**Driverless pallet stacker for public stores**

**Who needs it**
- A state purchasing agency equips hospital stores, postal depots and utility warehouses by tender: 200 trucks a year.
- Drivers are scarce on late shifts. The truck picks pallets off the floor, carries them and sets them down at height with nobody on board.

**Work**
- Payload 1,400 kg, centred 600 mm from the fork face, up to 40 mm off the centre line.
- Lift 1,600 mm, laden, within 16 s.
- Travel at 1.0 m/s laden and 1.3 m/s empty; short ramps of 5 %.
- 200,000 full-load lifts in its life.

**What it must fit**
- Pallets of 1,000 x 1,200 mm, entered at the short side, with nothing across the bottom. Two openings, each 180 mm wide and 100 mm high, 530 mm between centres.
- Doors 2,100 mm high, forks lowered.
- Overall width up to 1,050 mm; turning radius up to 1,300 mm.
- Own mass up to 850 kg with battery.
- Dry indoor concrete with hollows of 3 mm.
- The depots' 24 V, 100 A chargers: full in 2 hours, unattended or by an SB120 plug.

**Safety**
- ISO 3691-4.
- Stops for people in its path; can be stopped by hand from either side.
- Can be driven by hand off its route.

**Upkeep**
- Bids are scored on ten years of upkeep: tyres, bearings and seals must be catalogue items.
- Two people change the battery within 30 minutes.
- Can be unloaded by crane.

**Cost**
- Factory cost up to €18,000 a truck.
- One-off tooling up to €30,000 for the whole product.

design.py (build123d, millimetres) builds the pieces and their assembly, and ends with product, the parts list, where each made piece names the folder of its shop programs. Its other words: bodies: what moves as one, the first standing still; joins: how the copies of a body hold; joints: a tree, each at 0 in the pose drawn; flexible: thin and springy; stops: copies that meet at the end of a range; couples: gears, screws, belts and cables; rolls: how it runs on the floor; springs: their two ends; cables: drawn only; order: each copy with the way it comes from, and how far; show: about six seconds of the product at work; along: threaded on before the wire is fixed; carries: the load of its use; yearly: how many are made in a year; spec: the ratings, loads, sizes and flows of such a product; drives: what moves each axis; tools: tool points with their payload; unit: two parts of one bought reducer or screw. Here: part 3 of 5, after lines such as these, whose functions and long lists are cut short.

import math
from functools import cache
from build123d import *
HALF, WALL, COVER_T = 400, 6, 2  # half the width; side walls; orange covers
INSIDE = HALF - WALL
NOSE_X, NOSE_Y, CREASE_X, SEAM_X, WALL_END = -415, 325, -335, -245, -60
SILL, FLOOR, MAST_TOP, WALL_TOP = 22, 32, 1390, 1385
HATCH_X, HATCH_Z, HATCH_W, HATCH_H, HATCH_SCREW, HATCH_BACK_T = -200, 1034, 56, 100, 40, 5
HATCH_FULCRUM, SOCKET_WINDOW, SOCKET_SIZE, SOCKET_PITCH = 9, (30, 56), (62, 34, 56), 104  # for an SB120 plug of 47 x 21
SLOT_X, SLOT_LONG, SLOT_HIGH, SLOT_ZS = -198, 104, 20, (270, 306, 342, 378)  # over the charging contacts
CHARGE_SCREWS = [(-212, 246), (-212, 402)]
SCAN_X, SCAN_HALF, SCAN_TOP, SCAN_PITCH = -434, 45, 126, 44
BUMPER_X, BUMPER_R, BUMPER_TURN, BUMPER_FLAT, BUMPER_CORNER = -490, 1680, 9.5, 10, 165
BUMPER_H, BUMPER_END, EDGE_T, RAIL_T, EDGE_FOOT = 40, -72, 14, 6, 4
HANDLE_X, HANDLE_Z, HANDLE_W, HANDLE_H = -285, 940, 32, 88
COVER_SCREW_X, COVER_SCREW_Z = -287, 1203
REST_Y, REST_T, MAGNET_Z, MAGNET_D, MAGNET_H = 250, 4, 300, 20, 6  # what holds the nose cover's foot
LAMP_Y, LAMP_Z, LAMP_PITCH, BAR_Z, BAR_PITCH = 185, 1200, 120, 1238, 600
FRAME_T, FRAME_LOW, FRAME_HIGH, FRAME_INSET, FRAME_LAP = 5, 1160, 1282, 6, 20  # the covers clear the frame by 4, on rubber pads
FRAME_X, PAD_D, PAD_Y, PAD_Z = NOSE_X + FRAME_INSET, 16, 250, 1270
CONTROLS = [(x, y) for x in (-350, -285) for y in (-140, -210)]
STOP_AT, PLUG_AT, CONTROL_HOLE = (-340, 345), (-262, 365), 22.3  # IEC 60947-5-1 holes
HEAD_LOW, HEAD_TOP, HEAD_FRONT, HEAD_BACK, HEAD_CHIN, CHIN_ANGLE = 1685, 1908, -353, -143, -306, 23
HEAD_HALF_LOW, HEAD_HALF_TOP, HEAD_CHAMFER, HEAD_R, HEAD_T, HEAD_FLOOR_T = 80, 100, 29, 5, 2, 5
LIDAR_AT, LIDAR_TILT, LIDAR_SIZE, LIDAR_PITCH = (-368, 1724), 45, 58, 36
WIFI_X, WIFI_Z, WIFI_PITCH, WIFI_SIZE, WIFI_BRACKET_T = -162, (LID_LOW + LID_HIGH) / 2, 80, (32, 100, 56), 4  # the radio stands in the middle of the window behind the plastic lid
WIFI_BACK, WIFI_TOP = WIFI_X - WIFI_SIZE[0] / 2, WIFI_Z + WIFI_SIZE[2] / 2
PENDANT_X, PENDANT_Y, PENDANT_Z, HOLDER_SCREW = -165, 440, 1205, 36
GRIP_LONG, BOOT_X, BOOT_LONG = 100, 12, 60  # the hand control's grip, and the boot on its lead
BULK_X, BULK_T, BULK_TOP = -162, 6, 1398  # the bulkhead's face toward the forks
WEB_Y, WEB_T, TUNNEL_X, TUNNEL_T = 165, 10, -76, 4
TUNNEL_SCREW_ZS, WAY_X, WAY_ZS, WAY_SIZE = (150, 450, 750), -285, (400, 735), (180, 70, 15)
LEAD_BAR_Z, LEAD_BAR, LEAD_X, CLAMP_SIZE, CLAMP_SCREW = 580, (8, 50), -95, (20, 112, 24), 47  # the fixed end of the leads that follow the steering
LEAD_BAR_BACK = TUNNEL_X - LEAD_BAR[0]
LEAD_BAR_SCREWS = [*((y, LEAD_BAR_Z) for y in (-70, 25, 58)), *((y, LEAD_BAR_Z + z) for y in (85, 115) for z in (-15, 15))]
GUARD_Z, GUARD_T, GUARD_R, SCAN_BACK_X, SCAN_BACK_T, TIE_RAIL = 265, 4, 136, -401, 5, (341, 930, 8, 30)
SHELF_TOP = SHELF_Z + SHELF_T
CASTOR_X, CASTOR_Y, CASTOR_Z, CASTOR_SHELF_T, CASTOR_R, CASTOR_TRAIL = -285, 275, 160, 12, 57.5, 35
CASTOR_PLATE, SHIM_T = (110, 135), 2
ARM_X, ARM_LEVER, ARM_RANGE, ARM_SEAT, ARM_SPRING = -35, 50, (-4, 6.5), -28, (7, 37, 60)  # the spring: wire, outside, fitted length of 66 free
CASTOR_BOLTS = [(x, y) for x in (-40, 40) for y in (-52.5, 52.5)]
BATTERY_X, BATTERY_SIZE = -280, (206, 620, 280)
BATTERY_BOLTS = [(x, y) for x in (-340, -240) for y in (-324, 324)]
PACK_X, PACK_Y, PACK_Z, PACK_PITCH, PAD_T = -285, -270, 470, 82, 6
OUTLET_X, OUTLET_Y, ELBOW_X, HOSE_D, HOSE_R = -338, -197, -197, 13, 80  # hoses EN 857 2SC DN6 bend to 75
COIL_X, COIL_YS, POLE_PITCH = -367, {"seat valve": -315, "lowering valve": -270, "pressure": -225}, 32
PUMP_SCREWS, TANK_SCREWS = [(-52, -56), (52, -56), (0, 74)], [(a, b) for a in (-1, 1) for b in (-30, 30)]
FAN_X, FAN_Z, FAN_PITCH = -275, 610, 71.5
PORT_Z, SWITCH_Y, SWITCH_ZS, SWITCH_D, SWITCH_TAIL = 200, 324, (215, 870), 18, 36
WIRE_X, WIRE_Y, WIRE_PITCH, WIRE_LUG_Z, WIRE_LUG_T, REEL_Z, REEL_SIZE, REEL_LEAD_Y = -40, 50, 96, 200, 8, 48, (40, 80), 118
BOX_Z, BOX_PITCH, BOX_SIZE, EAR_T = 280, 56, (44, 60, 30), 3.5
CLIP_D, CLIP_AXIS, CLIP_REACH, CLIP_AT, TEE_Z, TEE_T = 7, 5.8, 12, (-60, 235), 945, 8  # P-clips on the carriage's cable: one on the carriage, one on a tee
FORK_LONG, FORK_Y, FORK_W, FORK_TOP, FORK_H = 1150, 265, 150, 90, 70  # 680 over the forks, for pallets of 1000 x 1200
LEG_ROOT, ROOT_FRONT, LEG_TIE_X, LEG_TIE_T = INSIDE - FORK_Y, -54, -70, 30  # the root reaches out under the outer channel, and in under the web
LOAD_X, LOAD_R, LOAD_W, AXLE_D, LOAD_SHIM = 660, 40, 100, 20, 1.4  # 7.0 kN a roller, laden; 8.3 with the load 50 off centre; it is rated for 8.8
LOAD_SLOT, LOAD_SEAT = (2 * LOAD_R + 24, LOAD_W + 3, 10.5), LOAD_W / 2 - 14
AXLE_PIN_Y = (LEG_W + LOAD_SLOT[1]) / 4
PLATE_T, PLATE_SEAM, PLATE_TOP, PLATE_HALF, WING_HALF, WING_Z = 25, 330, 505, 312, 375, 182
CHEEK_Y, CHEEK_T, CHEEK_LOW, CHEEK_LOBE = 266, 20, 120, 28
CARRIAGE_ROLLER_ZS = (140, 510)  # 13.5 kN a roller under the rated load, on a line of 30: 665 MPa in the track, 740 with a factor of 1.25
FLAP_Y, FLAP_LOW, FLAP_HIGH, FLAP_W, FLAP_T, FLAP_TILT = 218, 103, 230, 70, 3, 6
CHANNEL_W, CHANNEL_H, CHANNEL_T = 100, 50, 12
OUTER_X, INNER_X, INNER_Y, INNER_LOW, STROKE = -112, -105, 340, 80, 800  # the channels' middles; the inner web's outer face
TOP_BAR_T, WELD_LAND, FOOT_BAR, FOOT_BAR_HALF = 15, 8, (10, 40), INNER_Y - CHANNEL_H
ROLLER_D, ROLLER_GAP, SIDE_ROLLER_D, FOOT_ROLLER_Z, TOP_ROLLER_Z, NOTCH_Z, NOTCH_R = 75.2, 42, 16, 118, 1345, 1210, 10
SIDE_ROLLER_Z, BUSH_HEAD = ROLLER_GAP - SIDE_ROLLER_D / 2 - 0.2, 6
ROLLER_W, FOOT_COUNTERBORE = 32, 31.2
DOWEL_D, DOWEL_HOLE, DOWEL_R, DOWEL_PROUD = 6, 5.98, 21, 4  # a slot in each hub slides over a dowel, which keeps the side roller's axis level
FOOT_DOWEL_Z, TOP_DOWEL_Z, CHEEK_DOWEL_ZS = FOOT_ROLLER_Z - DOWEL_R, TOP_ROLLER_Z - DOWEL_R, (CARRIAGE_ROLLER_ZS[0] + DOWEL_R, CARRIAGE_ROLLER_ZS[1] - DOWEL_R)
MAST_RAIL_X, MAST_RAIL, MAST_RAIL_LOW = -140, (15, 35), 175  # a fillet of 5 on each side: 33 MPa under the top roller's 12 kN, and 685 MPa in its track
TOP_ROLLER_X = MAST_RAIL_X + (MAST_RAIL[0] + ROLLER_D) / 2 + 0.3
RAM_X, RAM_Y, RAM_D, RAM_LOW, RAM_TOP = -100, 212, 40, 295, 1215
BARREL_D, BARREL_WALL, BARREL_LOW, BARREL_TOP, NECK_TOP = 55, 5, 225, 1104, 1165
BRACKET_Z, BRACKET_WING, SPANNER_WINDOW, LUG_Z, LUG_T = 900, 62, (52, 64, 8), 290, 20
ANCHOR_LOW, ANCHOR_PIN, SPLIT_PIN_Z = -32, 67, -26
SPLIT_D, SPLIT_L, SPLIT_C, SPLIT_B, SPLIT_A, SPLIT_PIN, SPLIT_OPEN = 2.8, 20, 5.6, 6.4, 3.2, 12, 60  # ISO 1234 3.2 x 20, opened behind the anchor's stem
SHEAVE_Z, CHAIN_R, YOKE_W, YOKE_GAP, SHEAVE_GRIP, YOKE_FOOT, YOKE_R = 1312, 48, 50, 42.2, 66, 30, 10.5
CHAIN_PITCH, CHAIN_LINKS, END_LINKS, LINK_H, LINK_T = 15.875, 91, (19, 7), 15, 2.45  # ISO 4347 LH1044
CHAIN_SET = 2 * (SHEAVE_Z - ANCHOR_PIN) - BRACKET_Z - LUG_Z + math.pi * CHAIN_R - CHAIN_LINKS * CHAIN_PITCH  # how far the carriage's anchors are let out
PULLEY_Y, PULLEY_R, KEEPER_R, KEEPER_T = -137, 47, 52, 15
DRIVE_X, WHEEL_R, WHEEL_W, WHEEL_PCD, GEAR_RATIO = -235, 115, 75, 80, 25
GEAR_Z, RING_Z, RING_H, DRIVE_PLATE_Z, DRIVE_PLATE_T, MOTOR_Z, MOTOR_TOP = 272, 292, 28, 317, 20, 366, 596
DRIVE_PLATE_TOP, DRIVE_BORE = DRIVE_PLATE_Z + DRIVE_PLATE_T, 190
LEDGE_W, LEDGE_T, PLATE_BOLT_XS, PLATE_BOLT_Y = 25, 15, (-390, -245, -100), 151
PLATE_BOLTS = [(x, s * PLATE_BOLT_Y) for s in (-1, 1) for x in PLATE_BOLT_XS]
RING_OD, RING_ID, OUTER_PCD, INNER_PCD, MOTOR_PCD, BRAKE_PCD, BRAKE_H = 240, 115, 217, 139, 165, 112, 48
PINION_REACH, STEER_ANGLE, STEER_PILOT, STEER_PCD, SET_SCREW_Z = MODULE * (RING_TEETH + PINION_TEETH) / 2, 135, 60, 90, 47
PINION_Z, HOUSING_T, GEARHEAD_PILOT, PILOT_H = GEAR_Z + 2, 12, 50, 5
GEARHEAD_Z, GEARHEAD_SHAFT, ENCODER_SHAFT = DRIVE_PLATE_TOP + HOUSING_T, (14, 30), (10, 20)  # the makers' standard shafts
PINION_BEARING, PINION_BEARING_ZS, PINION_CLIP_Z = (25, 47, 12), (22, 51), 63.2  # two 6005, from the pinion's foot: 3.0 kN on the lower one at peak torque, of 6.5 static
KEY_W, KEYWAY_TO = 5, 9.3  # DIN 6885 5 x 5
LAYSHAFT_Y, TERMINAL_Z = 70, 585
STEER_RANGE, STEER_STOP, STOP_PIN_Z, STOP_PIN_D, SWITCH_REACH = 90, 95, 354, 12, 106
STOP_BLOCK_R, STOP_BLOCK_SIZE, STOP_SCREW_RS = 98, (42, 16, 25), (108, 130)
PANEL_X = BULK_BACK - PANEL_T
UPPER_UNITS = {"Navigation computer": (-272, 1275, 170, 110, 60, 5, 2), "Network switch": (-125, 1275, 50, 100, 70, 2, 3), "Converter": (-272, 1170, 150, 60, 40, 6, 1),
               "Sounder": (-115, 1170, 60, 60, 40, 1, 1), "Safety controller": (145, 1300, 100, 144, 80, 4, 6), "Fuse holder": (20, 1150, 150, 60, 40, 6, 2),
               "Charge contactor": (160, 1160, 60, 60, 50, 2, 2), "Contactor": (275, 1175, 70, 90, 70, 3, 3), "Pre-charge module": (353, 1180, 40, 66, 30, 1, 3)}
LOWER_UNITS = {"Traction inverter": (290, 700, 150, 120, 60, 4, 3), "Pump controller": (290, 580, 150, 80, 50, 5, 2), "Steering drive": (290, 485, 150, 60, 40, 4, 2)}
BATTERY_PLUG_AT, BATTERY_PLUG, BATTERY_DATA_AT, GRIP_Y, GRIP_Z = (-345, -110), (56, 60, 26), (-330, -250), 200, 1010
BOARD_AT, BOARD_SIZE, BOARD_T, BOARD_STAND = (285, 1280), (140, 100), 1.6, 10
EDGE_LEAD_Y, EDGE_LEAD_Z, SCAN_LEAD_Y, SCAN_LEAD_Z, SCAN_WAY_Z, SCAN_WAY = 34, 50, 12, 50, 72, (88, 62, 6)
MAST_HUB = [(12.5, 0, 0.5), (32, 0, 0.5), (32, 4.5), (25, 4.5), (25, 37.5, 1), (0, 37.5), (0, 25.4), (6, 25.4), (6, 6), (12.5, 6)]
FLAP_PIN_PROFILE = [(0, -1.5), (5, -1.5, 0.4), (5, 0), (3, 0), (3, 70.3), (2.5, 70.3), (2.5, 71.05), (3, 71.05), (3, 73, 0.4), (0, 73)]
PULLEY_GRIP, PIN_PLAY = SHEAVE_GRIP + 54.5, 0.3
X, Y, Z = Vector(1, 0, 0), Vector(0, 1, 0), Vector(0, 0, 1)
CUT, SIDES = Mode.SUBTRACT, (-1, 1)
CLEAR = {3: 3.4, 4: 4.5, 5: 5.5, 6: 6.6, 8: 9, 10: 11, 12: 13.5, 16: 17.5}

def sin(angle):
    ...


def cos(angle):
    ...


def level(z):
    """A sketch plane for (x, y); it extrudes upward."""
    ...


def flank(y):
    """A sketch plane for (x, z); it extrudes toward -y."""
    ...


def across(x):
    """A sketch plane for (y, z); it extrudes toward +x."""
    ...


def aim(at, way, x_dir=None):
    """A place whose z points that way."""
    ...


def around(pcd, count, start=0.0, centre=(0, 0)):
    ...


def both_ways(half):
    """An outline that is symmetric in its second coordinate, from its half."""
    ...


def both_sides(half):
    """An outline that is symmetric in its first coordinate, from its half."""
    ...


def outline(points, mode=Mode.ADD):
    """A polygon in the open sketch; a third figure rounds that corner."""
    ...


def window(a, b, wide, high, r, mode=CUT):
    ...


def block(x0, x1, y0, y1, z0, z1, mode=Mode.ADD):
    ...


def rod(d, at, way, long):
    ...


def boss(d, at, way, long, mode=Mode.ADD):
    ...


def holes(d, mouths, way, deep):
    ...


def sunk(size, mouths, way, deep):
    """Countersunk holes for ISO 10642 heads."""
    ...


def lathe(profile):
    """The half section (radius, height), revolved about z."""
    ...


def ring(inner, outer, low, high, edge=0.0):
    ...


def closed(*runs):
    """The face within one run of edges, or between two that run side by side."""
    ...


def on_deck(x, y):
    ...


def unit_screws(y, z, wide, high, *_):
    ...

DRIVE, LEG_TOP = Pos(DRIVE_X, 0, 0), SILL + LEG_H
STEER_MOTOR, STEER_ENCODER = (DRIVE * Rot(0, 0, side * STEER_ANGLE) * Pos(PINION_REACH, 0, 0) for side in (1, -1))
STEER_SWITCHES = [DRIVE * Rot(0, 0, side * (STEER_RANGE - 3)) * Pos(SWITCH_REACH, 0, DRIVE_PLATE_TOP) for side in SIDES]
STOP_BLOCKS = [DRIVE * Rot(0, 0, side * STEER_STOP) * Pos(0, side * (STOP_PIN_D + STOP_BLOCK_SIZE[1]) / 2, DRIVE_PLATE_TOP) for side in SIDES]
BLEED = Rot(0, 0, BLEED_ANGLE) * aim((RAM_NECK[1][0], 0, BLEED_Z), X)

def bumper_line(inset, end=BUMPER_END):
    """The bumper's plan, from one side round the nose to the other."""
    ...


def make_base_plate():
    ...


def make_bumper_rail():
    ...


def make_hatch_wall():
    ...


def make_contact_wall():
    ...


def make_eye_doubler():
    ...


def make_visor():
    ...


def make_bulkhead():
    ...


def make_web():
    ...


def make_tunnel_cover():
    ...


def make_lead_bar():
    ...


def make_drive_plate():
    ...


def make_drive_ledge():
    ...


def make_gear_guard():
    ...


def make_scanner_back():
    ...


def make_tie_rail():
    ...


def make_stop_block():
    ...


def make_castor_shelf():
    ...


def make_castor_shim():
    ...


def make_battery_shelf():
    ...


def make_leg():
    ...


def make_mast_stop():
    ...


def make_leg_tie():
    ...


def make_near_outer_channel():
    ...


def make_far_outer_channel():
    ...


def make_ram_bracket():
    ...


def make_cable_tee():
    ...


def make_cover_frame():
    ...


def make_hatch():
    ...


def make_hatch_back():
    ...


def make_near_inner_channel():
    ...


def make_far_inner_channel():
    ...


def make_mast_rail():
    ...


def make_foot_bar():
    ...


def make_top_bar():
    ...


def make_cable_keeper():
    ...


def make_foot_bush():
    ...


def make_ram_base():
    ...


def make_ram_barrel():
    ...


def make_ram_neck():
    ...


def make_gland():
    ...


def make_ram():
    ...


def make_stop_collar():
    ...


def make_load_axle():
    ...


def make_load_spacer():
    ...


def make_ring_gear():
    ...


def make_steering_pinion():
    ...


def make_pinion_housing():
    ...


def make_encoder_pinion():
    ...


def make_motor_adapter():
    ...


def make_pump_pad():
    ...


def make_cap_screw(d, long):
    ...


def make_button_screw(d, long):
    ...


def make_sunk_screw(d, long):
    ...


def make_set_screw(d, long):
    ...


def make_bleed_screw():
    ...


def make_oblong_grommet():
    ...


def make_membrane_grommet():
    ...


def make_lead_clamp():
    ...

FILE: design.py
@cache
def make_split_pin():
    gap = 0.01 * SPLIT_D  # half the play between the legs
    r = (SPLIT_C - SPLIT_D) / 2 + gap  # inside of the eye
    h = SPLIT_B - SPLIT_C / 2  # its centre
    r_foot = (h * h + gap * gap - r * r) / (2 * (r - gap))
    x, z = (r_foot + gap) * r / (r_foot + r), r_foot * h / (r_foot + r)
    with BuildPart() as pin:
        for side, length in ((1, SPLIT_L + SPLIT_A), (-1, SPLIT_L)):
            with BuildSketch() as section:  # half-round wire, the flat inside
                Circle(SPLIT_D / 2)
                with Locations((side * (gap - SPLIT_D), 0)):
                    Rectangle(2 * SPLIT_D, 2 * SPLIT_D, mode=Mode.SUBTRACT)
            bend, turn = SPLIT_D, math.radians(SPLIT_OPEN)
            x_bent, z_bent = side * (gap + bend - bend * math.cos(turn)), -SPLIT_PIN - bend * math.sin(turn)
            tail = length - SPLIT_PIN - bend * turn
            with BuildLine(Plane.XZ) as leg:
                Line((side * gap, 0), (side * gap, -SPLIT_PIN))
                TangentArc((side * gap, -SPLIT_PIN), (x_bent, z_bent), tangent=(0, -1))
                Line((x_bent, z_bent), (x_bent + side * tail * math.sin(turn), z_bent - tail * math.cos(turn)))
            sweep(section.sketch, path=leg.line)
        with BuildLine(Plane.XZ) as eye_line:
            foot = TangentArc((-gap, 0), (-x, z), tangent=(0, 1))
            eye = TangentArc((-x, z), (x, z), tangent=foot % 1)
            TangentArc((x, z), (gap, 0), tangent=eye % 1)
        sweep(section.sketch, path=eye_line.line)
    return pin.part


@cache
def make_pot_magnet():
    with BuildPart() as magnet:
        add(ring(CLEAR[4], MAGNET_D, -MAGNET_H, 0))
        sunk(4, [(0, 0, 0)], -Z, MAGNET_H)
    return magnet.part


@cache
def make_wire_end():
    with BuildPart() as end:
        with BuildSketch():
            RegularPolygon(4, 6, major_radius=False)
        extrude(amount=14)
        boss(5, (0, 0, 0), -Z, 8)
    return end.part


@cache
def make_ring(inner, outer, low, high):
    """A shim, washer, insert or standoff."""
    with BuildPart() as part:
        add(ring(inner, outer, low, high))
    return part.part


@cache
def make_pin(d, long):
    with BuildPart() as pin:
        add(lathe([(0, 0), (d / 2, 0, 0.08 * d), (d / 2, long, 0.08 * d), (0, long)]))
    return pin.part


@cache
def make_flap_pin():
    with BuildPart() as pin:
        add(lathe(FLAP_PIN_PROFILE))
    return pin.part


@cache
def make_circlip(groove, outer, thick, gap):
    with BuildPart() as clip:
        add(ring(groove, outer, 0, thick))
        block(-gap / 2, gap / 2, -outer, 0, 0, thick, CUT)
    return clip.part


@cache
def make_inner_ring(bore, outer, wide):
    with BuildPart() as part:
        add(ring(bore, bore + 0.32 * (outer - bore), 0, wide))
    return part.part


@cache
def make_outer_ring(bore, outer, wide):
    with BuildPart() as part:
        add(ring(bore + 0.32 * (outer - bore) + 0.1, outer, 0, wide, 0.3))
    return part.part


@cache
def make_roller_hub():
    with BuildPart() as hub:  # of a combined bearing; the side roller's pin is an eccentric, set to the welded frame within 2 either way
        add(lathe(MAST_HUB))
        block(-6.5, 6.5, -SIDE_ROLLER_D / 2 - 0.5, SIDE_ROLLER_D / 2 + 0.5, SIDE_ROLLER_Z - SIDE_ROLLER_D / 2 - 0.5, ROLLER_GAP, CUT)
        boss(6, (-7, 0, SIDE_ROLLER_Z), X, 14)
        block(-DOWEL_D / 2 - 0.05, DOWEL_D / 2 + 0.05, -ROLLER_D / 2, ROLLER_D / 2, 0, DOWEL_PROUD + 1, CUT)  # the slot for the dowel
    return hub.part


@cache
def make_mast_roller():
    with BuildPart() as roller:
        add(ring(50.1, ROLLER_D, (ROLLER_GAP - ROLLER_W) / 2, (ROLLER_GAP + ROLLER_W) / 2, 1))
    return roller.part


@cache
def make_side_roller():
    with BuildPart() as roller:
        add(ring(6.1, SIDE_ROLLER_D, -6, 6, 0.5))
    return roller.part


@cache
def make_rod_seal():
    with BuildPart() as seal:
        add(lathe([(19.6, 0), (21.5, 0), (22.5, 4), (23.5, 0), (25.3, 0), (25.3, 2), (25, 7.3), (20, 7.3), (19.6, 2)]))
    return seal.part


@cache
def make_wiper():
    with BuildPart() as wiper:
        add(lathe([(21, 0), (24, 0), (24, 4), (22.2, 4), (20.6, 7), (19.3, 7), (19.3, 6)]))
    return wiper.part


@cache
def make_o_ring():
    with BuildPart() as seal:
        Torus(25.2, 1)
    return seal.part


# Bought units: wheels and drive
@cache
def make_tyre(r, core, wide, edge=2.5):
    with BuildPart() as tyre:
        add(ring(2 * core, 2 * r, -wide / 2, wide / 2, edge))
    return tyre.part


@cache
def make_load_core():
    with BuildPart() as core:
        add(lathe(both_ways([(20.5, LOAD_SEAT), (23.494, LOAD_SEAT), (23.494, LOAD_W / 2, 0.5), (30, LOAD_W / 2)])))
    return core.part


@cache
def make_wheel_core():
    with BuildPart() as core:
        add(lathe([(25.05, 0), (85, 0), (87, -WHEEL_W / 2), (95, -WHEEL_W / 2), (95, WHEEL_W / 2), (87, WHEEL_W / 2), (85, 12), (25.05, 12, 1)]))
        holes(CLEAR[10], [(*p, 0) for p in around(WHEEL_PCD, 5)], Z, 12)
    return core.part


@cache
def make_castor_plate():
    with BuildPart() as plate:
        with BuildSketch(level(CASTOR_Z)):
            RectangleRounded(*CASTOR_PLATE, 10)
        extrude(amount=-8)
        add(lathe([(0, 128), (20, 128), (20, 132), (12, 132), (12, 142), (42, 142), (42, 152), (0, 152)]))  # race and king pin
        holes(CLEAR[10], [(*p, CASTOR_Z) for p in CASTOR_BOLTS], -Z, 8)
    return plate.part


@cache
def make_castor_fork():
    seat, reach = ARM_SEAT - ARM_SPRING[2], CASTOR_TRAIL - ARM_X
    with BuildPart() as fork:
        with BuildSketch(flank(41)):
            outline([(-45, 139), (45, 139), (54, 34, 14), (-52, 34, 14)])
            SlotArc(Edge.make_three_point_arc(*((ARM_X + reach * cos(a), CASTOR_R + reach * sin(a)) for a in (ARM_RANGE[0], 0, ARM_RANGE[1]))), 20.2, mode=CUT)  # the axle's stops
        extrude(amount=82)
        block(-60, 80, -34.5, 34.5, 0, 132.1, CUT)
        block(seat - 6, -40, -20, 20, 132.1, 139)
        block(seat - 6, seat, -20, 20, CASTOR_R + ARM_LEVER - 20, 139)
        boss(22, (seat, 0, CASTOR_R + ARM_LEVER), X, 8)
        boss(80, (0, 0, 139), Z, 2.9)
        holes(24.1, [(0, 0, 132)], Z, 10)
        boss(16, (ARM_X, -43, CASTOR_R), Y, 86)
    return fork.part


@cache
def make_castor_arm():
    low, high, top = CASTOR_R - 14, CASTOR_R + 14, CASTOR_R + ARM_LEVER + 18.5
    with BuildPart() as arm:
        with BuildSketch(flank(34)):
            outline([(ARM_X - 14, low, 13), (CASTOR_TRAIL + 14, low, 13), (CASTOR_TRAIL + 14, high, 13), (ARM_SEAT + 8, top - 20), (ARM_SEAT + 8, top), (ARM_SEAT, top), (ARM_SEAT, top - 38), (ARM_X - 14, high, 8)])
        extrude(amount=68)
        block(-60, 80, -28, 28, 0, top, CUT)
        block(ARM_SEAT, ARM_SEAT + 8, -28, 28, top - 38, top)
        boss(22, (ARM_SEAT, 0, CASTOR_R + ARM_LEVER), -X, 5)
        holes(16.1, [(ARM_X, -34, CASTOR_R)], Y, 68)
        boss(20, (CASTOR_TRAIL, -43, CASTOR_R), Y, 86)
    return arm.part


@cache
def make_castor_spring():
    wire, outer, fitted = ARM_SPRING
    with BuildPart() as spring:
        add(ring(outer - 2 * wire, outer, 0, fitted))
    return spring.part


@cache
def make_slewing_outer():
    with BuildPart() as part:
        add(lathe([(89.25, 0), (RING_OD / 2, 0, 1), (RING_OD / 2, RING_H, 1), (89.25, RING_H), (89.25, 21), (96.25, 14), (89.25, 7)]))
        holes(8, [(*p, 0) for p in around(OUTER_PCD, 8, 22.5)], Z, RING_H)
    return part.part


@cache
def make_slewing_inner():
    with BuildPart() as part:
        add(lathe([(RING_ID / 2, 0, 1), (88.75, 0), (88.75, 6.6), (96.15, 14), (88.75, 21.4), (88.75, RING_H), (RING_ID / 2, RING_H, 1)]))
        holes(CLEAR[8], [(*p, 0) for p in around(INNER_PCD, 8, 22.5)], Z, RING_H)
    return part.part


@cache
def make_gear_case():
    axle = lambda y: (0, y, WHEEL_R)
    with BuildPart() as case:
        boss(132, axle(42), Y, 66)
        boss(80, axle(30.1), Y, 12)
        block(-40, 40, 42, 108, WHEEL_R, 240)
        boss(166, (0, 0, 234), Z, GEAR_Z - 234)
        boss(126, (0, LAYSHAFT_Y, 234), Z, GEAR_Z - 236)
        boss(79.94, (0, 0, GEAR_Z), Z, 8)
        holes(120, [axle(51.9)], Y, 34)
        holes(40.1, [axle(30)], Y, 70)
        holes(25.1, [(0, LAYSHAFT_Y, 170)], Z, 92)
        holes(116, [(0, LAYSHAFT_Y, 240)], Z, 16)
        holes(28.1, [(0, 0, 238)], Z, 18)
        holes(34.1, [(0, 0, 256)], Z, 24)
        holes(8, [(*p, GEAR_Z) for p in around(INNER_PCD, 8, 22.5)], -Z, 14)
    return case.part


@cache
def make_gear_input():
    with BuildPart() as pinion_shaft:
        add(lathe([(0, 238.1), (14, 238.1), (14, 256.1), (17, 256.1), (17, 345), (10, 345, 1), (10, 317), (0, 317)]))
        block(0, 12.8, -3, 3, 317, 345, CUT)
    return pinion_shaft.part


@cache
def make_gear_layshaft():
    with BuildPart() as shaft:
        add(lathe([(0, 161), (8, 161), (10, 172), (12.5, 176), (12.5, 240.1), (55.8, 240.1), (55.8, 255.9), (12.5, 255.9), (12.5, 261.9), (0, 261.9)]))
    return shaft.part


@cache
def make_gear_output():
    with BuildPart() as shaft:
        add(lathe([(0, 0), (25, 0, 1), (25, 12), (55, 12), (55, 30), (20, 30), (20, 52), (57, 52), (57, 59), (46, 61), (44, 58), (20, 58), (20, 99.9), (0, 99.9)]))
        holes(10, [(*p, 12) for p in around(WHEEL_PCD, 5)], Z, 18)
    return shaft.part


@cache
def make_motor_stator():
    with BuildPart() as stator:
        add(lathe([(12.55, MOTOR_Z - 4), (47.47, MOTOR_Z - 4, 1), (47.47, MOTOR_Z), (90, MOTOR_Z), (90, MOTOR_Z + 12, 1), (73, MOTOR_Z + 12), (73, 410), (70, 410), (70, 560), (73, 560), (73, MOTOR_TOP, 2),
                   (12.55, MOTOR_TOP), (12.55, 570), (40.4, 570), (40.4, 395), (12.55, 395)]))
        block(-100, -60, -28, 28, 520, TERMINAL_Z)
        holes(CLEAR[8], [(*p, MOTOR_Z) for p in around(MOTOR_PCD, 4, 45)], Z, 12)
        holes(6, [(*p, MOTOR_TOP) for p in around(BRAKE_PCD, 3)], -Z, 16)
    return stator.part


@cache
def make_motor_rotor():
    with BuildPart() as rotor:  # with its two keys
        add(lathe([(0, 318), (10, 318, 1), (10, 345), (12.5, 345), (12.5, 395.1), (40, 395.1), (40, 569.9), (12.5, 569.9), (12.5, MOTOR_TOP + 0.1), (10, MOTOR_TOP + 0.1), (10, 620, 1), (4, 620), (4, 664, 0.5), (0, 664)]))
        block(0, 12.5, -3, 3, 320, 344)
        block(0, 12.5, -3, 3, MOTOR_TOP + 1, 616)
    return rotor.part


@cache
def make_brake_body():
    with BuildPart() as body:
        add(lathe([(17.5, 9.2), (64, 9.2), (64, BRAKE_H, 1.2), (17.5, BRAKE_H)]))
        for p in around(BRAKE_PCD, 3):
            boss(10, (*p, 0), Z, 10)
        holes(6.4, [(*p, 0) for p in around(BRAKE_PCD, 3)], Z, BRAKE_H)
        holes(3, [(0, side * 30, BRAKE_H) for side in SIDES], -Z, 8)
    return body.part


@cache
def make_brake_disc():
    with BuildPart() as disc:
        add(lathe([(10, 0.1), (50, 0.1), (50, 9.1), (17, 9.1), (17, 20), (10, 20)]))
        block(0, 12.8, -3, 3, 0, 20, CUT)
    return disc.part


@cache
def make_motor_encoder():
    with BuildPart() as encoder:
        with BuildSketch():
            SlotOverall(70, 14, rotation=90)
        extrude(amount=2)
        boss(48, (0, 0, 0), Z, 26)
        holes(8.1, [(0, 0, 0)], Z, 22)
        holes(CLEAR[3], [(0, side * 30, 0) for side in SIDES], Z, 2)
    return encoder.part


def flanged(seat, pilot, shaft):
    """The flange, pilot and output bore of the steering motor or encoder, in the open part."""
    with BuildSketch(level(seat)) as flange:
        SlotOverall(STEER_PCD + 16, 30, rotation=90)
        Circle(33)
    extrude(flange.sketch, amount=8)
    boss(pilot - 0.05, (0, 0, seat), -Z, PILOT_H)
    holes(CLEAR[6], [(0, side * STEER_PCD / 2, seat) for side in SIDES], Z, 8)
    holes(shaft + 0.1, [(0, 0, seat)], -Z, PILOT_H)
    holes(40.2, [(0, 0, seat)], Z, 20)


def output_shaft(seat, d, long):
    end = seat - PILOT_H - long
    return lathe([(0, end), (d / 2, end, 0.5), (d / 2, seat + 0.1), (20, seat + 0.1), (20, seat + 19.9), (0, seat + 19.9)])


@cache
def make_steering_motor():
    with BuildPart() as case:
        boss(62, (0, 0, GEARHEAD_Z), Z, 85)
        with BuildSketch(level(GEARHEAD_Z + 85)):
            RectangleRounded(60, 60, 8)
        extrude(amount=110)
        for side in SIDES:
            boss(18, (0, side * POLE_PITCH / 2, GEARHEAD_Z + 195), Z, 10)  # sockets for power and encoder
        flanged(GEARHEAD_Z, GEARHEAD_PILOT, GEARHEAD_SHAFT[0])
    return case.part


@cache
def make_steering_shaft():
    with BuildPart() as shaft:  # with its key
        add(output_shaft(GEARHEAD_Z, *GEARHEAD_SHAFT))
        block(0, KEYWAY_TO - 0.3, -KEY_W / 2, KEY_W / 2, GEARHEAD_Z - PILOT_H - 28, GEARHEAD_Z - PILOT_H - 3)
    return shaft.part


@cache
def make_steering_encoder():
    with BuildPart() as case:
        boss(58, (0, 0, DRIVE_PLATE_TOP), Z, 55)
        boss(14, (0, 0, DRIVE_PLATE_TOP + 55), Z, 10)
        flanged(DRIVE_PLATE_TOP, STEER_PILOT, ENCODER_SHAFT[0])
    return case.part


@cache
def make_encoder_shaft():
    with BuildPart() as shaft:
        add(output_shaft(DRIVE_PLATE_TOP, *ENCODER_SHAFT))
        block(4.5, 6, -5, 5, PINION_Z, DRIVE_PLATE_TOP - PILOT_H - 2, CUT)
    return shaft.part


@cache
def make_steering_switch():
    with BuildPart() as switch:
        block(-6, 30, -8, 8, 0, 8)
        holes(CLEAR[4], [(24, 0, 0)], Z, 8)
    return switch.part


# Bought units: hydraulics and chain ends
@cache
def make_manifold():
    face = -WEB_Y - WEB_T - PAD_T
    with BuildPart() as manifold:  # pump; check, relief, seat and lowering valves; flow regulator and pressure sensor
        block(PACK_X - 65, PACK_X + 65, PACK_Y - 75, face, PACK_Z - 30, PACK_Z + 30)
        with BuildSketch(level(PACK_Z - 30)):
            window(PACK_X, PACK_Y, 110, 130, 22, Mode.ADD)
        extrude(amount=-14)
        block(PACK_X - 30, PACK_X + 30, PACK_Y - 35, PACK_Y + 35, PACK_Z - 120, PACK_Z - 30)  # the gear pump, in the tank
        boss(16, (PACK_X, PACK_Y, PACK_Z - 120), -Z, 105)
        holes(80, [(PACK_X, PACK_Y, PACK_Z + 30)], -Z, 10)
        holes(6, [(PACK_X + x, PACK_Y + y, PACK_Z + 30) for x, y in PUMP_SCREWS], -Z, 14)
        for a, b in TANK_SCREWS:
            holes(5, [(PACK_X + a * 55, PACK_Y + b, PACK_Z - 37)], -a * X, 12)
        for y in COIL_YS.values():
            boss(38, (PACK_X - 65, y, PACK_Z), -X, 34)
        boss(22, (PACK_X, PACK_Y - 75, PACK_Z), -Y, 26)
        boss(20, (OUTLET_X, OUTLET_Y, PACK_Z + 30), Z, 24)
        block(PACK_X + 65, ELBOW_X + 11, PACK_Y - 11, PACK_Y + 11, PACK_Z - 11, PACK_Z + 11)
        boss(20, (ELBOW_X, PACK_Y, PACK_Z), -Z, 30)
        holes(10, [(PACK_X + side * PACK_PITCH / 2, face, PACK_Z) for side in SIDES], -Y, 24)
    return manifold.part


@cache
def make_pump_motor():
    with BuildPart() as motor:
        add(lathe([(0, -10), (40, -10, 1), (40, 0), (62, 0), (62, 170), (58, 172), (58, 205, 8), (0, 205)]))
        for side in SIDES:
            boss(20, (side * POLE_PITCH / 2, 0, 205), Z, 12)
        with BuildSketch():
            for x, y in PUMP_SCREWS:
                SlotCenterPoint((0.8 * x, 0.8 * y), (x, y), 16)
        extrude(amount=6)
        holes(CLEAR[6], [(*p, 0) for p in PUMP_SCREWS], Z, 6)
    return motor.part


@cache
def make_oil_tank():
    with BuildPart() as tank:
        with BuildSketch():
            RectangleRounded(144, 164, 25)
        extrude(amount=-210)
        with BuildSketch(level(-14)):
            RectangleRounded(138, 158, 22)
        extrude(amount=-193, mode=CUT)
        with BuildSketch():
            RectangleRounded(110, 130, 22)
        extrude(amount=-14, mode=CUT)
        boss(30, (-72, 0, -30), -X, 20)
        for a, b in TANK_SCREWS:
            holes(CLEAR[5], [(a * 72, b, -7)], -a * X, 17)
    return tank.part


@cache
def make_burst_valve():
    with BuildPart() as valve:
        boss(14, (0, 0, 0), -Z, 12)
        with BuildSketch():
            RegularPolygon(11, 6, major_radius=False)
        extrude(amount=72)
        boss(17, (0, 0, 61), X, 26)
    return valve.part


@cache
def make_chain_anchor():
    with BuildPart() as anchor:
        add(lathe([(0, ANCHOR_LOW), (6, ANCHOR_LOW, 1), (6, 45), (0, 45)]))
        block(-9, 9, -13, 13, 45, ANCHOR_PIN + 7)
        for side in SIDES:
            block(-9, 9, side * (LINK_T - 0.2), side * (3 * LINK_T + 0.2), ANCHOR_PIN - 11, ANCHOR_PIN + 7, CUT)
        boss(5.9, (0, -15, ANCHOR_PIN), Y, 30)
        holes(3.2, [(0, -6, SPLIT_PIN_Z)], Y, 12)
    return anchor.part


@cache
def make_chain_end(links):
    """The links next to an anchor, which never reach the sheave; laced 4 x 4, up from the anchor's pin."""
    with BuildPart() as chain:
        for k in range(links):
            for near, far in ((-4, -3), (-1, 1), (3, 4)) if k % 2 else ((-3, -1), (1, 3)):
                with BuildSketch(flank(far * LINK_T - 0.05)) as plate:
                    with Locations((0, (k + 0.5) * CHAIN_PITCH)):
                        SlotCenterToCenter(CHAIN_PITCH, LINK_H, rotation=90)
                extrude(plate.sketch, amount=(far - near) * LINK_T - 0.1)
        add([rod(6, (0, -11.4, k * CHAIN_PITCH), Y, 22.8) for k in range(1, links + 1)])
        holes(6, [(0, -10, 0)], Y, 20)
    return chain.part


# Bought units: electrics
@cache
def make_battery():
    (long, wide, high), (x, y), (across_plug, plug_long, plug_high) = BATTERY_SIZE, BATTERY_PLUG_AT, BATTERY_PLUG
    with BuildPart() as battery:
        with BuildSketch(level(SHELF_TOP)):
            window(BATTERY_X, 0, long, wide, 8, Mode.ADD)
        extrude(amount=high)
        block(BATTERY_X - 72, BATTERY_X + 60, -wide / 2 - 26, wide / 2 + 26, SHELF_TOP, SHELF_TOP + 4)
        boss(20, (*BATTERY_DATA_AT, SHELF_TOP + high), Z, 12)
        block(x - across_plug / 2, x + across_plug / 2, y - plug_long, y, SHELF_TOP + high, SHELF_TOP + high + plug_high)  # the main socket
        block(x - 22, x + 22, y - 25, y, SHELF_TOP + high + 5, SHELF_TOP + high + plug_high - 5, CUT)
        with BuildSketch(across(BATTERY_X - long / 2)):  # two grips
            for side in SIDES:
                window(side * GRIP_Y, GRIP_Z, 120, 36, 10, Mode.ADD)
        extrude(amount=30, mode=CUT)
        holes(CLEAR[8], [(*p, SHELF_TOP) for p in BATTERY_BOLTS], Z, 4)
    return battery.part


@cache
def make_battery_plug():
    wide, long, high = BATTERY_PLUG
    with BuildPart() as plug:  # pulled by its handle, it cuts both poles
        block(-wide / 2, wide / 2, 0, long, 0.5, high)
        block(-21.9, 21.9, -24, 0, 5.1, high - 5.1)
        with BuildSketch(level(high - 12)):
            window(-wide / 2 - 10, long / 2, 36, long - 4, 8, Mode.ADD)
            window(-wide / 2 - 10, long / 2, 20, long - 20, 4)
        extrude(amount=10)
    return plug.part


def socket(name, column=0, row=0):
    """The mouth of one of a panel unit's sockets."""
    y, z, wide, high, deep, columns, rows = (UPPER_UNITS | LOWER_UNITS)[name]
    return PANEL_X - deep - 8, y + wide * ((column + 0.5) / columns - 0.5), z + high * ((row + 0.5) / rows - 0.5)


@cache
def make_unit(name):
    y, z, wide, high, deep, columns, rows = unit = (UPPER_UNITS | LOWER_UNITS)[name]
    with BuildPart() as case:
        with BuildSketch(across(PANEL_X)):
            window(y, z, wide, high, 4, Mode.ADD)
        extrude(amount=-deep)
        block(PANEL_X - 3, PANEL_X, y - wide / 2 - 11, y + wide / 2 + 11, z - high / 2, z + high / 2)
        add([rod(17, socket(name, i, j), X, 8) for i in range(columns) for j in range(rows)])
        holes(CLEAR[4], [(PANEL_X, *p) for p in unit_screws(*unit)], -X, 3)
    return case.part


@cache
def make_eared_box(long, wide, high, pitch):
    """A lamp, socket or junction box on z = 0, with an ear at each end."""
    with BuildPart() as box:
        with BuildSketch():
            RectangleRounded(long, wide, 3)
        extrude(amount=high)
        with BuildSketch():
            SlotOverall(pitch + 12, 12)
        extrude(amount=EAR_T)
        holes(CLEAR[4], [(side * pitch / 2, 0, 0) for side in SIDES], Z, EAR_T)
    return box.part


@cache
def make_charging_socket():
    with BuildPart() as socket_body:
        add(make_eared_box(*SOCKET_SIZE, SOCKET_PITCH))
        block(-24, 24, -11, 11, 0, 40, CUT)
        for side in SIDES:
            block(side * 5, side * 17, -2, 2, 14, 40)
    return socket_body.part


@cache
def make_radio():
    with BuildPart() as radio:
        with BuildSketch(across(WIFI_BACK)):
            window(0, WIFI_Z, *WIFI_SIZE[1:], 4, Mode.ADD)
        extrude(amount=WIFI_SIZE[0])
        holes(4, [(WIFI_BACK, side * WIFI_PITCH / 2, WIFI_Z) for side in SIDES], X, 9)
    return radio.part


@cache
def make_low_lamp():
    with BuildPart() as lamp:
        block(NOSE_X + COVER_T, NOSE_X + 10, -95, 95, 208, 244)
    return lamp.part


@cache
def make_contact_block():
    with BuildPart() as part:
        block(-258, -174, INSIDE - 30, INSIDE, SLOT_ZS[0] - 15, SLOT_ZS[-1] + 15)
        block(-258, -174, INSIDE - 4, INSIDE, CHARGE_SCREWS[0][1] - 8, CHARGE_SCREWS[1][1] + 8)
        holes(CLEAR[5], [(x, INSIDE, z) for x, z in CHARGE_SCREWS], -Y, 4)
        add([Pos(0, 0, z) * make_contact_bar() for z in SLOT_ZS], mode=CUT)
    return part.part


@cache
def make_contact_bar():
    with BuildPart() as bar:
        block(-244, -178, INSIDE - 6, INSIDE + 2, -4, 4)
        block(-240, -182, INSIDE - 9, INSIDE - 6, -6, 6)
    return bar.part


@cache
def make_fan():
    with BuildPart() as fan:
        with BuildSketch():
            RectangleRounded(80, 80, 5)
            Circle(38, mode=CUT)
            Circle(17)
            with PolarLocations(27, 7):
                Rectangle(24, 6, rotation=20)
        extrude(amount=25)
        holes(CLEAR[4], [(a * FAN_PITCH / 2, b * FAN_PITCH / 2, 0) for a in SIDES for b in SIDES], Z, 25)
    return fan.part


@cache
def make_height_encoder():
    size, long = REEL_SIZE
    with BuildPart() as encoder:
        with BuildSketch(across(LEG_TIE_X)):
            window(WIRE_Y, REEL_Z, long, size, 3, Mode.ADD)
        extrude(amount=size)
        with BuildSketch(across(LEG_TIE_X)):
            window(WIRE_Y, REEL_Z, WIRE_PITCH + 12, 20, 4, Mode.ADD)
        extrude(amount=EAR_T)
        holes(CLEAR[5], [(LEG_TIE_X, WIRE_Y + side * WIRE_PITCH / 2, REEL_Z) for side in SIDES], X, EAR_T)
    return encoder.part


@cache
def make_barrel_sensor(d, reach, tail):
    """Threaded from z = 0 to -reach, with its lock nut."""
    with BuildPart() as sensor:
        add(lathe([(0, -reach), (d / 2, -reach, 0.5), (d / 2, tail, 0.5), (0, tail)]))
        with BuildSketch():
            RegularPolygon(d / 2 + 2.5, 6, major_radius=False)
        extrude(amount=4)
    return sensor.part


@cache
def make_scanner():
    with BuildPart() as scanner:
        with BuildSketch(level(FLOOR)):
            window(SCAN_X, 0, 58, 60, 5, Mode.ADD)
        extrude(amount=38)
        add(Pos(SCAN_X, 0, FLOOR + 38) * lathe([(0, 0), (22, 0), (27, 18), (27, 24, 1), (0, 24)]))
        holes(5, [(SCAN_X, side * SCAN_PITCH / 2, FLOOR) for side in SIDES], Z, 10)
    return scanner.part


@cache
def make_lidar():
    with BuildPart() as lidar:
        with BuildSketch():
            RectangleRounded(LIDAR_SIZE, LIDAR_SIZE, 5)
        extrude(amount=28)
        add(lathe([(0, 28), (28, 28), (28, 34), (26, 34), (24, 58, 3), (0, 58)]))
        for side in SIDES:
            holes(4, [(k * LIDAR_PITCH / 2, side * LIDAR_SIZE / 2, 12) for k in SIDES], -side * Y, 9)
    return lidar.part


@cache
def make_safety_edge():
    with BuildPart() as edge:
        with BuildSketch(level(SILL)):
            add(closed(bumper_line(0), bumper_line(EDGE_T)))
            for side in SIDES:
                outline([(BUMPER_END - 32, side * (HALF + 25)), (BUMPER_END + 4, side * (HALF + 25)), (BUMPER_END + 4, side * (HALF + 11))], CUT)
        extrude(amount=BUMPER_H)
        holes(12, [(BUMPER_X, 0, SILL + BUMPER_H / 2)], X, EDGE_T - EDGE_FOOT)  # the screw holds its foot, behind the contact strips
        holes(CLEAR[6], [(BUMPER_X, 0, SILL + BUMPER_H / 2)], X, EDGE_T + 1)
    return edge.part


@cache
def make_pocket_handle():
    with BuildPart() as handle:
        with BuildSketch():
            RectangleRounded(HANDLE_H + 8, HANDLE_W + 8, 4)
        extrude(amount=2)
        with BuildSketch():
            RectangleRounded(HANDLE_H, HANDLE_W, 2)
        extrude(amount=-20)
        with BuildSketch(flank(6)):  # snap barbs
            outline(both_sides([(HANDLE_H / 2 + 0.9, -COVER_T - 0.1), (HANDLE_H / 2, -8)]))
        extrude(amount=12)
        with BuildSketch(level(2)):
            RectangleRounded(HANDLE_H - 3, HANDLE_W - 3, 1.5)
        extrude(amount=-20, mode=CUT)
    return handle.part


@cache
def make_panel_device(kind):
    """The outer half of a 22 mm panel device; its barrel screws into the contact block."""
    head = {"stop": [(15, 0), (15, 5), (10, 6), (10, 14), (20, 15), (20, 23), (15, 28), (0, 30)], "button": [(14, 0), (14, 3, 1), (10, 3), (10, 2), (0, 2)],
            "key": [(14, 0), (14, 4, 1), (9, 4), (9, 7), (0, 7)], "plug": [(15, 0), (15, 10, 1), (11, 10), (11, 18), (13, 18), (13, 44), (7, 54), (0, 54)]}[kind]
    with BuildPart() as device:
        add(lathe([(0, -14), (11, -14, 0.5), (11, 0), *head]))
        if kind == "key":
            block(-4, 4, -0.8, 0.8, 3, 7, CUT)
    return device.part


@cache
def make_contact_base():
    with BuildPart() as base:
        add(lathe([(11, 0), (15, 0), (15, -8), (13, -8), (13, -38, 1), (0, -38), (0, -14), (11, -14)]))
    return base.part


@cache
def make_display():
    with BuildPart() as display:
        with BuildSketch():
            RectangleRounded(100, 156, 5)
        extrude(amount=6)
        block(-39, 39, -59, 59, -16, 0)
        block(-36, 36, -56, 56, 5, 6, CUT)
        holes(CLEAR[4], [(0, side * 70, 0) for side in SIDES], Z, 6)
    return display.part


@cache
def make_hand_control():
    with BuildPart() as control:
        with BuildSketch(flank(33)):
            outline([(-44, 0, 5), (48, 0, 5), (44, 92, 8), (-52, 98, 8)])
        extrude(amount=66)
        with BuildSketch(flank(21)):
            outline([(-37, 0), (37, 0), (37, -GRIP_LONG, 8), (-14, -GRIP_LONG, 8), (-37, -40, 20)])
        extrude(amount=42)
    return control.part


@cache
def make_control_boot():
    with BuildPart() as boot:
        add(lathe([(0, 0), (14, 0), (14, -14), (12, -16), (8.5, -BOOT_LONG, 1), (0, -BOOT_LONG)]))
    return boot.part


@cache
def make_keypad():
    with BuildPart() as keypad:
        with BuildSketch(flank(34)):
            window(0, 47, 72, 76, 5, Mode.ADD)
        extrude(amount=1)
    return keypad.part


@cache
def make_standoff():
    with BuildPart() as standoff:
        with BuildSketch():
            RegularPolygon(2.75, 6, major_radius=False)
        extrude(amount=BOARD_STAND)
        boss(3, (0, 0, 0), -Z, 5)
        holes(3, [(0, 0, BOARD_STAND)], -Z, 7)
    return standoff.part


# Places that several pieces share
WHEEL = DRIVE * aim((0, 0, WHEEL_R), Y, X)
CASTORS = [Pos(CASTOR_X, s * CASTOR_Y, 0) for s in SIDES]
LOAD_ROLLERS = [aim((LOAD_X, s * FORK_Y, LOAD_R), Y, X) for s in SIDES]

FORKS, FLAPS, RAMS = ([Pos(x, s * y, 0) for s in SIDES] for x, y in ((0, FORK_Y), (0, FLAP_Y), (RAM_X, RAM_Y)))
SHEAVES = [aim((RAM_X, s * RAM_Y, SHEAVE_Z), -s * Y, X) for s in SIDES]
SHEAVE_PINS = [aim((RAM_X, s * (RAM_Y + SHEAVE_GRIP / 2 - grip), SHEAVE_Z), s * Y, X) for s, grip in zip(SIDES, (PULLEY_GRIP, SHEAVE_GRIP))]
ROLLERS = [*(aim((OUTER_X, s * INNER_Y, FOOT_ROLLER_Z), s * Y, X) for s in SIDES), *(aim((INNER_X, s * (CHEEK_Y + CHEEK_T), z), s * Y, X) for s in SIDES for z in CARRIAGE_ROLLER_ZS),
           *(aim((TOP_ROLLER_X, s * (INSIDE - CHANNEL_T), TOP_ROLLER_Z), -s * Y, X) for s in SIDES)]
SIDE_ROLLERS = [at * aim((0, 0, SIDE_ROLLER_Z), X) for at in ROLLERS]
DOWELS = [Pos(0, 0, z - at.position.Z) * at * aim((0, 0, DOWEL_PROUD), -Z) for at, z in zip(ROLLERS, 2 * (FOOT_DOWEL_Z,) + 2 * CHEEK_DOWEL_ZS + 2 * (TOP_DOWEL_Z,))]
ANCHOR_SEATS = [Pos(RAM_X + k * CHAIN_R, s * RAM_Y, z) for k, z in ((-1, BRACKET_Z), (1, LUG_Z)) for s in SIDES]
ANCHORS = [at * Pos(0, 0, CHAIN_SET * (k > 1)) for k, at in enumerate(ANCHOR_SEATS)]
BOX = aim((-PLATE_T, 0, BOX_Z), -X, Z)
CLIPS = [aim((BULK_X + TEE_T, PULLEY_Y, TEE_Z), X, Y), aim((-PLATE_T, *CLIP_AT), -X, -Y)]
COVER_SCREWS = [aim((NOSE_X, 0, COVER_SCREW_Z), -X), *(aim((COVER_SCREW_X, s * HALF, COVER_SCREW_Z), s * Y) for s in SIDES)]
SKIRT_PADS = [*(aim((NOSE_X, s * PAD_Y, PAD_Z), -X) for s in SIDES), *(aim((COVER_SCREW_X, s * HALF, PAD_Z), s * Y) for s in SIDES)]
BOARD = aim((PANEL_X - BOARD_STAND, *BOARD_AT), -X, -Y)
CHARGER = aim((HATCH_X, HATCH_BACK_T - INSIDE, HATCH_Z), Y, Z)
LAMPS = [aim((FRAME_X + FRAME_T, y, z), X, Y) for y, z in ((0, BAR_Z), (-LAMP_Y, LAMP_Z), (LAMP_Y, LAMP_Z))]
HEAD_LEAN = math.degrees(math.atan2(HEAD_HALF_TOP - HEAD_HALF_LOW, HEAD_TOP - HEAD_LOW))
HEAD_CHEEKS = [Pos(0, s * (HEAD_HALF_LOW + HEAD_HALF_TOP - HEAD_T) / 2, (HEAD_LOW + HEAD_TOP) / 2) * Rot(-s * HEAD_LEAN, 0, 0) for s in SIDES]
DEVICES = [on_deck(x, y) for x, y in [(STOP_AT[0], -STOP_AT[1]), STOP_AT, *CONTROLS, PLUG_AT]]
PENDANT = Pos(PENDANT_X, PENDANT_Y, PENDANT_Z)

if __name__ == "__main__":
    assembly = Compound(children=[
        Location() * make_base_plate(),  # Base plate-1
        Location() * make_bumper_rail(),  # Bumper rail-1
        Location() * make_hatch_wall(),  # Hatch wall-1
        Location() * make_contact_wall(),  # Contact wall-1
        *[Pos(0, s * (INSIDE - CHANNEL_T / 2), 0) * make_eye_doubler() for s in SIDES],  # Eye doubler
        Location() * make_visor(),  # Visor-1
        Location() * make_bulkhead(),  # Bulkhead-1
        *[Pos(0, s * (WEB_Y + WEB_T / 2), 0) * make_web() for s in SIDES],  # Web
        Location() * make_drive_plate(),  # Drive plate-1
        *[Pos(0, s * (WEB_Y - LEDGE_W / 2), DRIVE_PLATE_Z - LEDGE_T / 2) * Rot(a, 0, 0) * make_drive_ledge() for s, a in zip(SIDES, (180, 0))],  # Drive ledge
        *[Pos(*p, DRIVE_PLATE_TOP) * make_cap_screw(10, 35) for p in PLATE_BOLTS],  # Drive plate bolt
        *[aim((WAY_X, s * (WEB_Y + WEB_T / 2), z), Y, X) * make_oblong_grommet() for s in SIDES for z in WAY_ZS],  # Oblong grommet
        Location() * make_lead_bar(),  # Lead bar-1
        Location() * make_lead_clamp(),  # Lead clamp-1
        *[aim((LEAD_BAR_BACK - CLAMP_SIZE[0], s * CLAMP_SCREW, LEAD_BAR_Z), -X) * make_cap_screw(5, 25) for s in SIDES],  # Clamp screw
        Location() * make_gear_guard(),  # Gear guard-1
        Location() * make_scanner_back(),  # Scanner back-1
        aim((SCAN_BACK_X + SCAN_BACK_T / 2, 0, SCAN_WAY_Z), X, Y) * make_membrane_grommet(),  # Membrane grommet-1
        *[Pos(0, (s - 1) * TIE_RAIL[0], 0) * make_tie_rail() for s in SIDES],  # Tie rail
        *[at * make_stop_block() for at in STOP_BLOCKS],  # Stop block
        *[at * Pos(r, 0, STOP_BLOCK_SIZE[2]) * make_cap_screw(8, 40) for at in STOP_BLOCKS for r in STOP_SCREW_RS],  # Stop block screw
        *[Pos(0, 0, CASTOR_Z + SHIM_T + CASTOR_SHELF_T / 2) * Rot(a, 0, 0) * make_castor_shelf() for a in (180, 0)],  # Castor shelf
        Location() * make_battery_shelf(),  # Battery shelf-1
        *[Pos(0, s * FORK_Y, 0) * make_leg() for s in SIDES],  # Leg
        *[Pos(RAM_X, s * (2 * FORK_Y - RAM_Y), LEG_TOP) * make_mast_stop() for s in SIDES],  # Mast stop
        Location() * make_leg_tie(),  # Leg tie-1
        Location() * make_near_outer_channel(),  # Near outer channel-1
        Location() * make_far_outer_channel(),  # Far outer channel-1
        *[Pos(0, s * RAM_Y, 0) * make_ram_bracket() for s in SIDES],  # Ram bracket
        Location() * make_cable_tee(),  # Cable tee-1
        Location() * make_cover_frame(),  # Cover frame-1
        Location() * make_hatch_back(),  # Hatch back-1
        Location() * make_hatch(),  # Hatch-1
        Location() * make_tunnel_cover(),  # Tunnel cover-1
        *[aim((HATCH_X, -HALF, HATCH_Z + s * HATCH_SCREW), -Y) * make_sunk_screw(4, 10) for s in SIDES],  # Hatch screw
        *[aim((TUNNEL_X + TUNNEL_T, s * (WEB_Y + WEB_T / 2), z), X) * make_button_screw(5, 12) for s in SIDES for z in TUNNEL_SCREW_ZS],  # Tunnel screw
        *[aim((TUNNEL_X + TUNNEL_T, y, z), X) * make_button_screw(4, 10) for y, z in LEAD_BAR_SCREWS],  # Lead bar screw
        Location() * make_safety_edge(),  # Safety edge-1
        aim((BUMPER_X + EDGE_T - EDGE_FOOT, 0, SILL + BUMPER_H / 2), -X) * make_button_screw(6, 10),  # Edge screw-1
        *[at * make_tyre(LOAD_R, 30, LOAD_W, 1.5) for at in LOAD_ROLLERS],  # Load tyre
        *[at * make_load_core() for at in LOAD_ROLLERS],  # Load core
        *[at * Pos(0, 0, z) * make_outer_ring(20, 47, 14) for at in LOAD_ROLLERS for z in (-LOAD_W / 2, LOAD_SEAT)],  # Load bearing outer
        *[at * Pos(0, 0, z) * make_inner_ring(20, 47, 14) for at in LOAD_ROLLERS for z in (-LOAD_W / 2, LOAD_SEAT)],  # Load bearing inner
        *[at * make_load_spacer() for at in LOAD_ROLLERS],  # Load spacer
        *[at * make_load_axle() for at in LOAD_ROLLERS],  # Load axle
        *[at * Pos(0, 0, z) * make_ring(20.1, 28, 0, LOAD_SHIM) for at in LOAD_ROLLERS for z in (-LOAD_W / 2 - LOAD_SHIM, LOAD_W / 2)],  # Load washer
        *[Pos(LOAD_X, s * FORK_Y + AXLE_PIN_Y, SILL + 2) * make_pin(5, 40) for s in SIDES],  # Axle pin
        *[at * make_castor_shim() for at in CASTORS],  # Castor shim
        *[at * make_castor_plate() for at in CASTORS],  # Castor plate
        *[at * make_castor_fork() for at in CASTORS],  # Castor fork
        *[at * make_castor_arm() for at in CASTORS],  # Castor arm
        *[at * aim((ARM_SEAT, 0, CASTOR_R + ARM_LEVER), -X) * make_castor_spring() for at in CASTORS],  # Castor spring
        *[at * aim((CASTOR_TRAIL, 0, CASTOR_R), Y) * make_tyre(CASTOR_R, 10.05, 55) for at in CASTORS],  # Castor wheel
        *[at * aim((*p, CASTOR_Z - 8), -Z) * make_cap_screw(10, 20) for at in CASTORS for p in CASTOR_BOLTS],  # Castor bolt
        DRIVE * Pos(0, 0, RING_Z) * make_slewing_outer(),  # Slewing outer-1
        DRIVE * Pos(0, 0, RING_Z) * make_slewing_inner(),  # Slewing inner-1
        *[DRIVE * Pos(*p, DRIVE_PLATE_TOP) * make_sunk_screw(8, 35) for p in around(OUTER_PCD, 8, 22.5)],  # Slewing screw
        DRIVE * Pos(0, 0, GEAR_Z) * make_ring_gear(),  # Ring gear-1
        DRIVE * Pos(0, 0, RING_Z + RING_H) * make_motor_adapter(),  # Motor adapter-1
        DRIVE * aim((72, 0, STOP_PIN_Z), X) * make_pin(STOP_PIN_D, 40),  # Steering stop pin-1
        *[DRIVE * Pos(*p, RING_Z + RING_H + 20) * make_cap_screw(8, 80) for p in around(INNER_PCD, 8, 22.5)],  # Gearbox bolt
        DRIVE * make_gear_case(),  # Gear case-1
        DRIVE * make_gear_input(),  # Gear input-1
        DRIVE * Pos(0, LAYSHAFT_Y, 0) * make_gear_layshaft(),  # Gear layshaft-1
        WHEEL * make_gear_output(),  # Gear output-1
        WHEEL * make_tyre(WHEEL_R, 95, WHEEL_W),  # Drive tyre-1
        WHEEL * make_wheel_core(),  # Wheel core-1
        *[WHEEL * aim((*p, 0), -Z) * make_cap_screw(10, 25) for p in around(WHEEL_PCD, 5)],  # Wheel bolt
        DRIVE * make_motor_stator(),  # Traction stator-1
        DRIVE * make_motor_rotor(),  # Traction rotor-1
        *[DRIVE * Pos(*p, MOTOR_Z + 12) * make_cap_screw(8, 25) for p in around(MOTOR_PCD, 4, 45)],  # Motor screw
        DRIVE * Pos(0, 0, MOTOR_TOP) * make_brake_body(),  # Brake body-1
        DRIVE * Pos(0, 0, MOTOR_TOP) * make_brake_disc(),  # Brake disc-1
        *[DRIVE * Pos(*p, MOTOR_TOP + BRAKE_H) * make_cap_screw(6, 60) for p in around(BRAKE_PCD, 3)],  # Brake screw
        DRIVE * Pos(0, 0, MOTOR_TOP + BRAKE_H) * make_motor_encoder(),  # Motor encoder-1
        *[DRIVE * Pos(0, s * 30, MOTOR_TOP + BRAKE_H + 2) * make_button_screw(3, 8) for s in SIDES],  # Motor encoder screw
        STEER_MOTOR * make_steering_motor(),  # Steering motor-1
        STEER_MOTOR * make_steering_shaft(),  # Steering shaft-1
        STEER_MOTOR * Pos(0, 0, PINION_Z) * make_steering_pinion(),  # Steering pinion-1
        STEER_MOTOR * Pos(0, 0, DRIVE_PLATE_TOP) * make_pinion_housing(),  # Pinion housing-1
        *[STEER_MOTOR * Pos(0, 0, PINION_Z + z) * make_outer_ring(*PINION_BEARING) for z in PINION_BEARING_ZS],  # Pinion bearing outer
        *[STEER_MOTOR * Pos(0, 0, PINION_Z + z) * make_inner_ring(*PINION_BEARING) for z in PINION_BEARING_ZS],  # Pinion bearing inner
        STEER_MOTOR * Pos(0, 0, PINION_Z + PINION_CLIP_Z) * make_circlip(23.9, 30, 1.2, 4.2),  # Pinion circlip-1
        *[STEER_MOTOR * Pos(0, s * STEER_PCD / 2, GEARHEAD_Z + 8) * make_cap_screw(6, 35) for s in SIDES],  # Steering screw
        STEER_ENCODER * make_steering_encoder(),  # Steering encoder-1
        STEER_ENCODER * make_encoder_shaft(),  # Encoder shaft-1
        STEER_ENCODER * Pos(0, 0, PINION_Z) * make_encoder_pinion(),  # Encoder pinion-1
        STEER_ENCODER * aim((16.5, 0, PINION_Z + SET_SCREW_Z), X) * make_set_screw(6, 12),  # Encoder set screw-1
        *[STEER_ENCODER * Pos(0, s * STEER_PCD / 2, DRIVE_PLATE_TOP + 8) * make_cap_screw(6, 20) for s in SIDES],  # Steering encoder screw
        *[at * make_steering_switch() for at in STEER_SWITCHES],  # Steering switch
        *[at * Pos(24, 0, 8) * make_button_screw(4, 16) for at in STEER_SWITCHES],  # Steering switch screw
        Location() * make_manifold(),  # Manifold-1
        Pos(PACK_X, PACK_Y, PACK_Z + 30) * make_pump_motor(),  # Pump motor-1
        Pos(PACK_X, PACK_Y, PACK_Z - 30) * make_oil_tank(),  # Oil tank-1
        *[Pos(PACK_X + x, PACK_Y + y, PACK_Z + 36) * make_cap_screw(6, 16) for x, y in PUMP_SCREWS],  # Pump screw
        *[aim((PACK_X + a * 72, PACK_Y + b, PACK_Z - 37), a * X) * make_button_screw(5, 25) for a, b in TANK_SCREWS],  # Tank screw
        Location() * make_pump_pad(),  # Pump pad-1
        *[aim((PACK_X + s * PACK_PITCH / 2, -WEB_Y, PACK_Z), Y) * make_cap_screw(10, 35) for s in SIDES],  # Pack bolt
        *[at * Pos(0, 0, LEG_TOP) * make_ram_base() for at in RAMS],  # Ram base
        *[at * make_ram_barrel() for at in RAMS],  # Ram barrel
        *[at * Pos(0, 0, BARREL_TOP - 10) * make_ram_neck() for at in RAMS],  # Ram neck
        *[at * Pos(0, 0, BARREL_TOP - 10) * BLEED * make_bleed_screw() for at in RAMS],  # Bleed plug
        *[at * Pos(0, 0, NECK_TOP) * make_gland() for at in RAMS],  # Gland
        *[at * Pos(0, 0, NECK_TOP + 4.35) * make_rod_seal() for at in RAMS],  # Rod seal
        *[at * Pos(0, 0, NECK_TOP + 19) * make_wiper() for at in RAMS],  # Wiper
        *[at * Pos(0, 0, NECK_TOP - 36.65) * make_o_ring() for at in RAMS],  # Gland O-ring
        *[at * make_ram() for at in RAMS],  # Ram
        *[at * Pos(0, 0, RAM_LOW) * make_stop_collar() for at in RAMS],  # Stop collar
        *[at * aim((0, 0, RAM_LOW - 20), -Z) * make_cap_screw(12, 40) for at in RAMS],  # Collar screw
        *[at * aim((2 - BARREL_D / 2, 0, PORT_Z), -X, Z) * make_burst_valve() for at in RAMS],  # Burst valve
        Location() * make_near_inner_channel(),  # Near inner channel-1
        Location() * make_far_inner_channel(),  # Far inner channel-1
        *[Pos(MAST_RAIL_X, s * (INNER_Y + MAST_RAIL[1] / 2), 0) * make_mast_rail() for s in SIDES],  # Mast rail
        Pos(INNER_X + (CHANNEL_W - FOOT_BAR[0]) / 2, 0, INNER_LOW + FOOT_BAR[1] / 2) * make_foot_bar(),  # Foot bar-1
        Location() * make_top_bar(),  # Top bar-1
        Location() * make_cable_keeper(),  # Cable keeper-1
        *[at * make_roller_hub() for at in ROLLERS],  # Roller hub
        *[at * make_mast_roller() for at in ROLLERS],  # Mast roller
        *[at * make_side_roller() for at in SIDE_ROLLERS],  # Side roller
        *[at * make_foot_bush() for at in ROLLERS[:2]],  # Foot bush
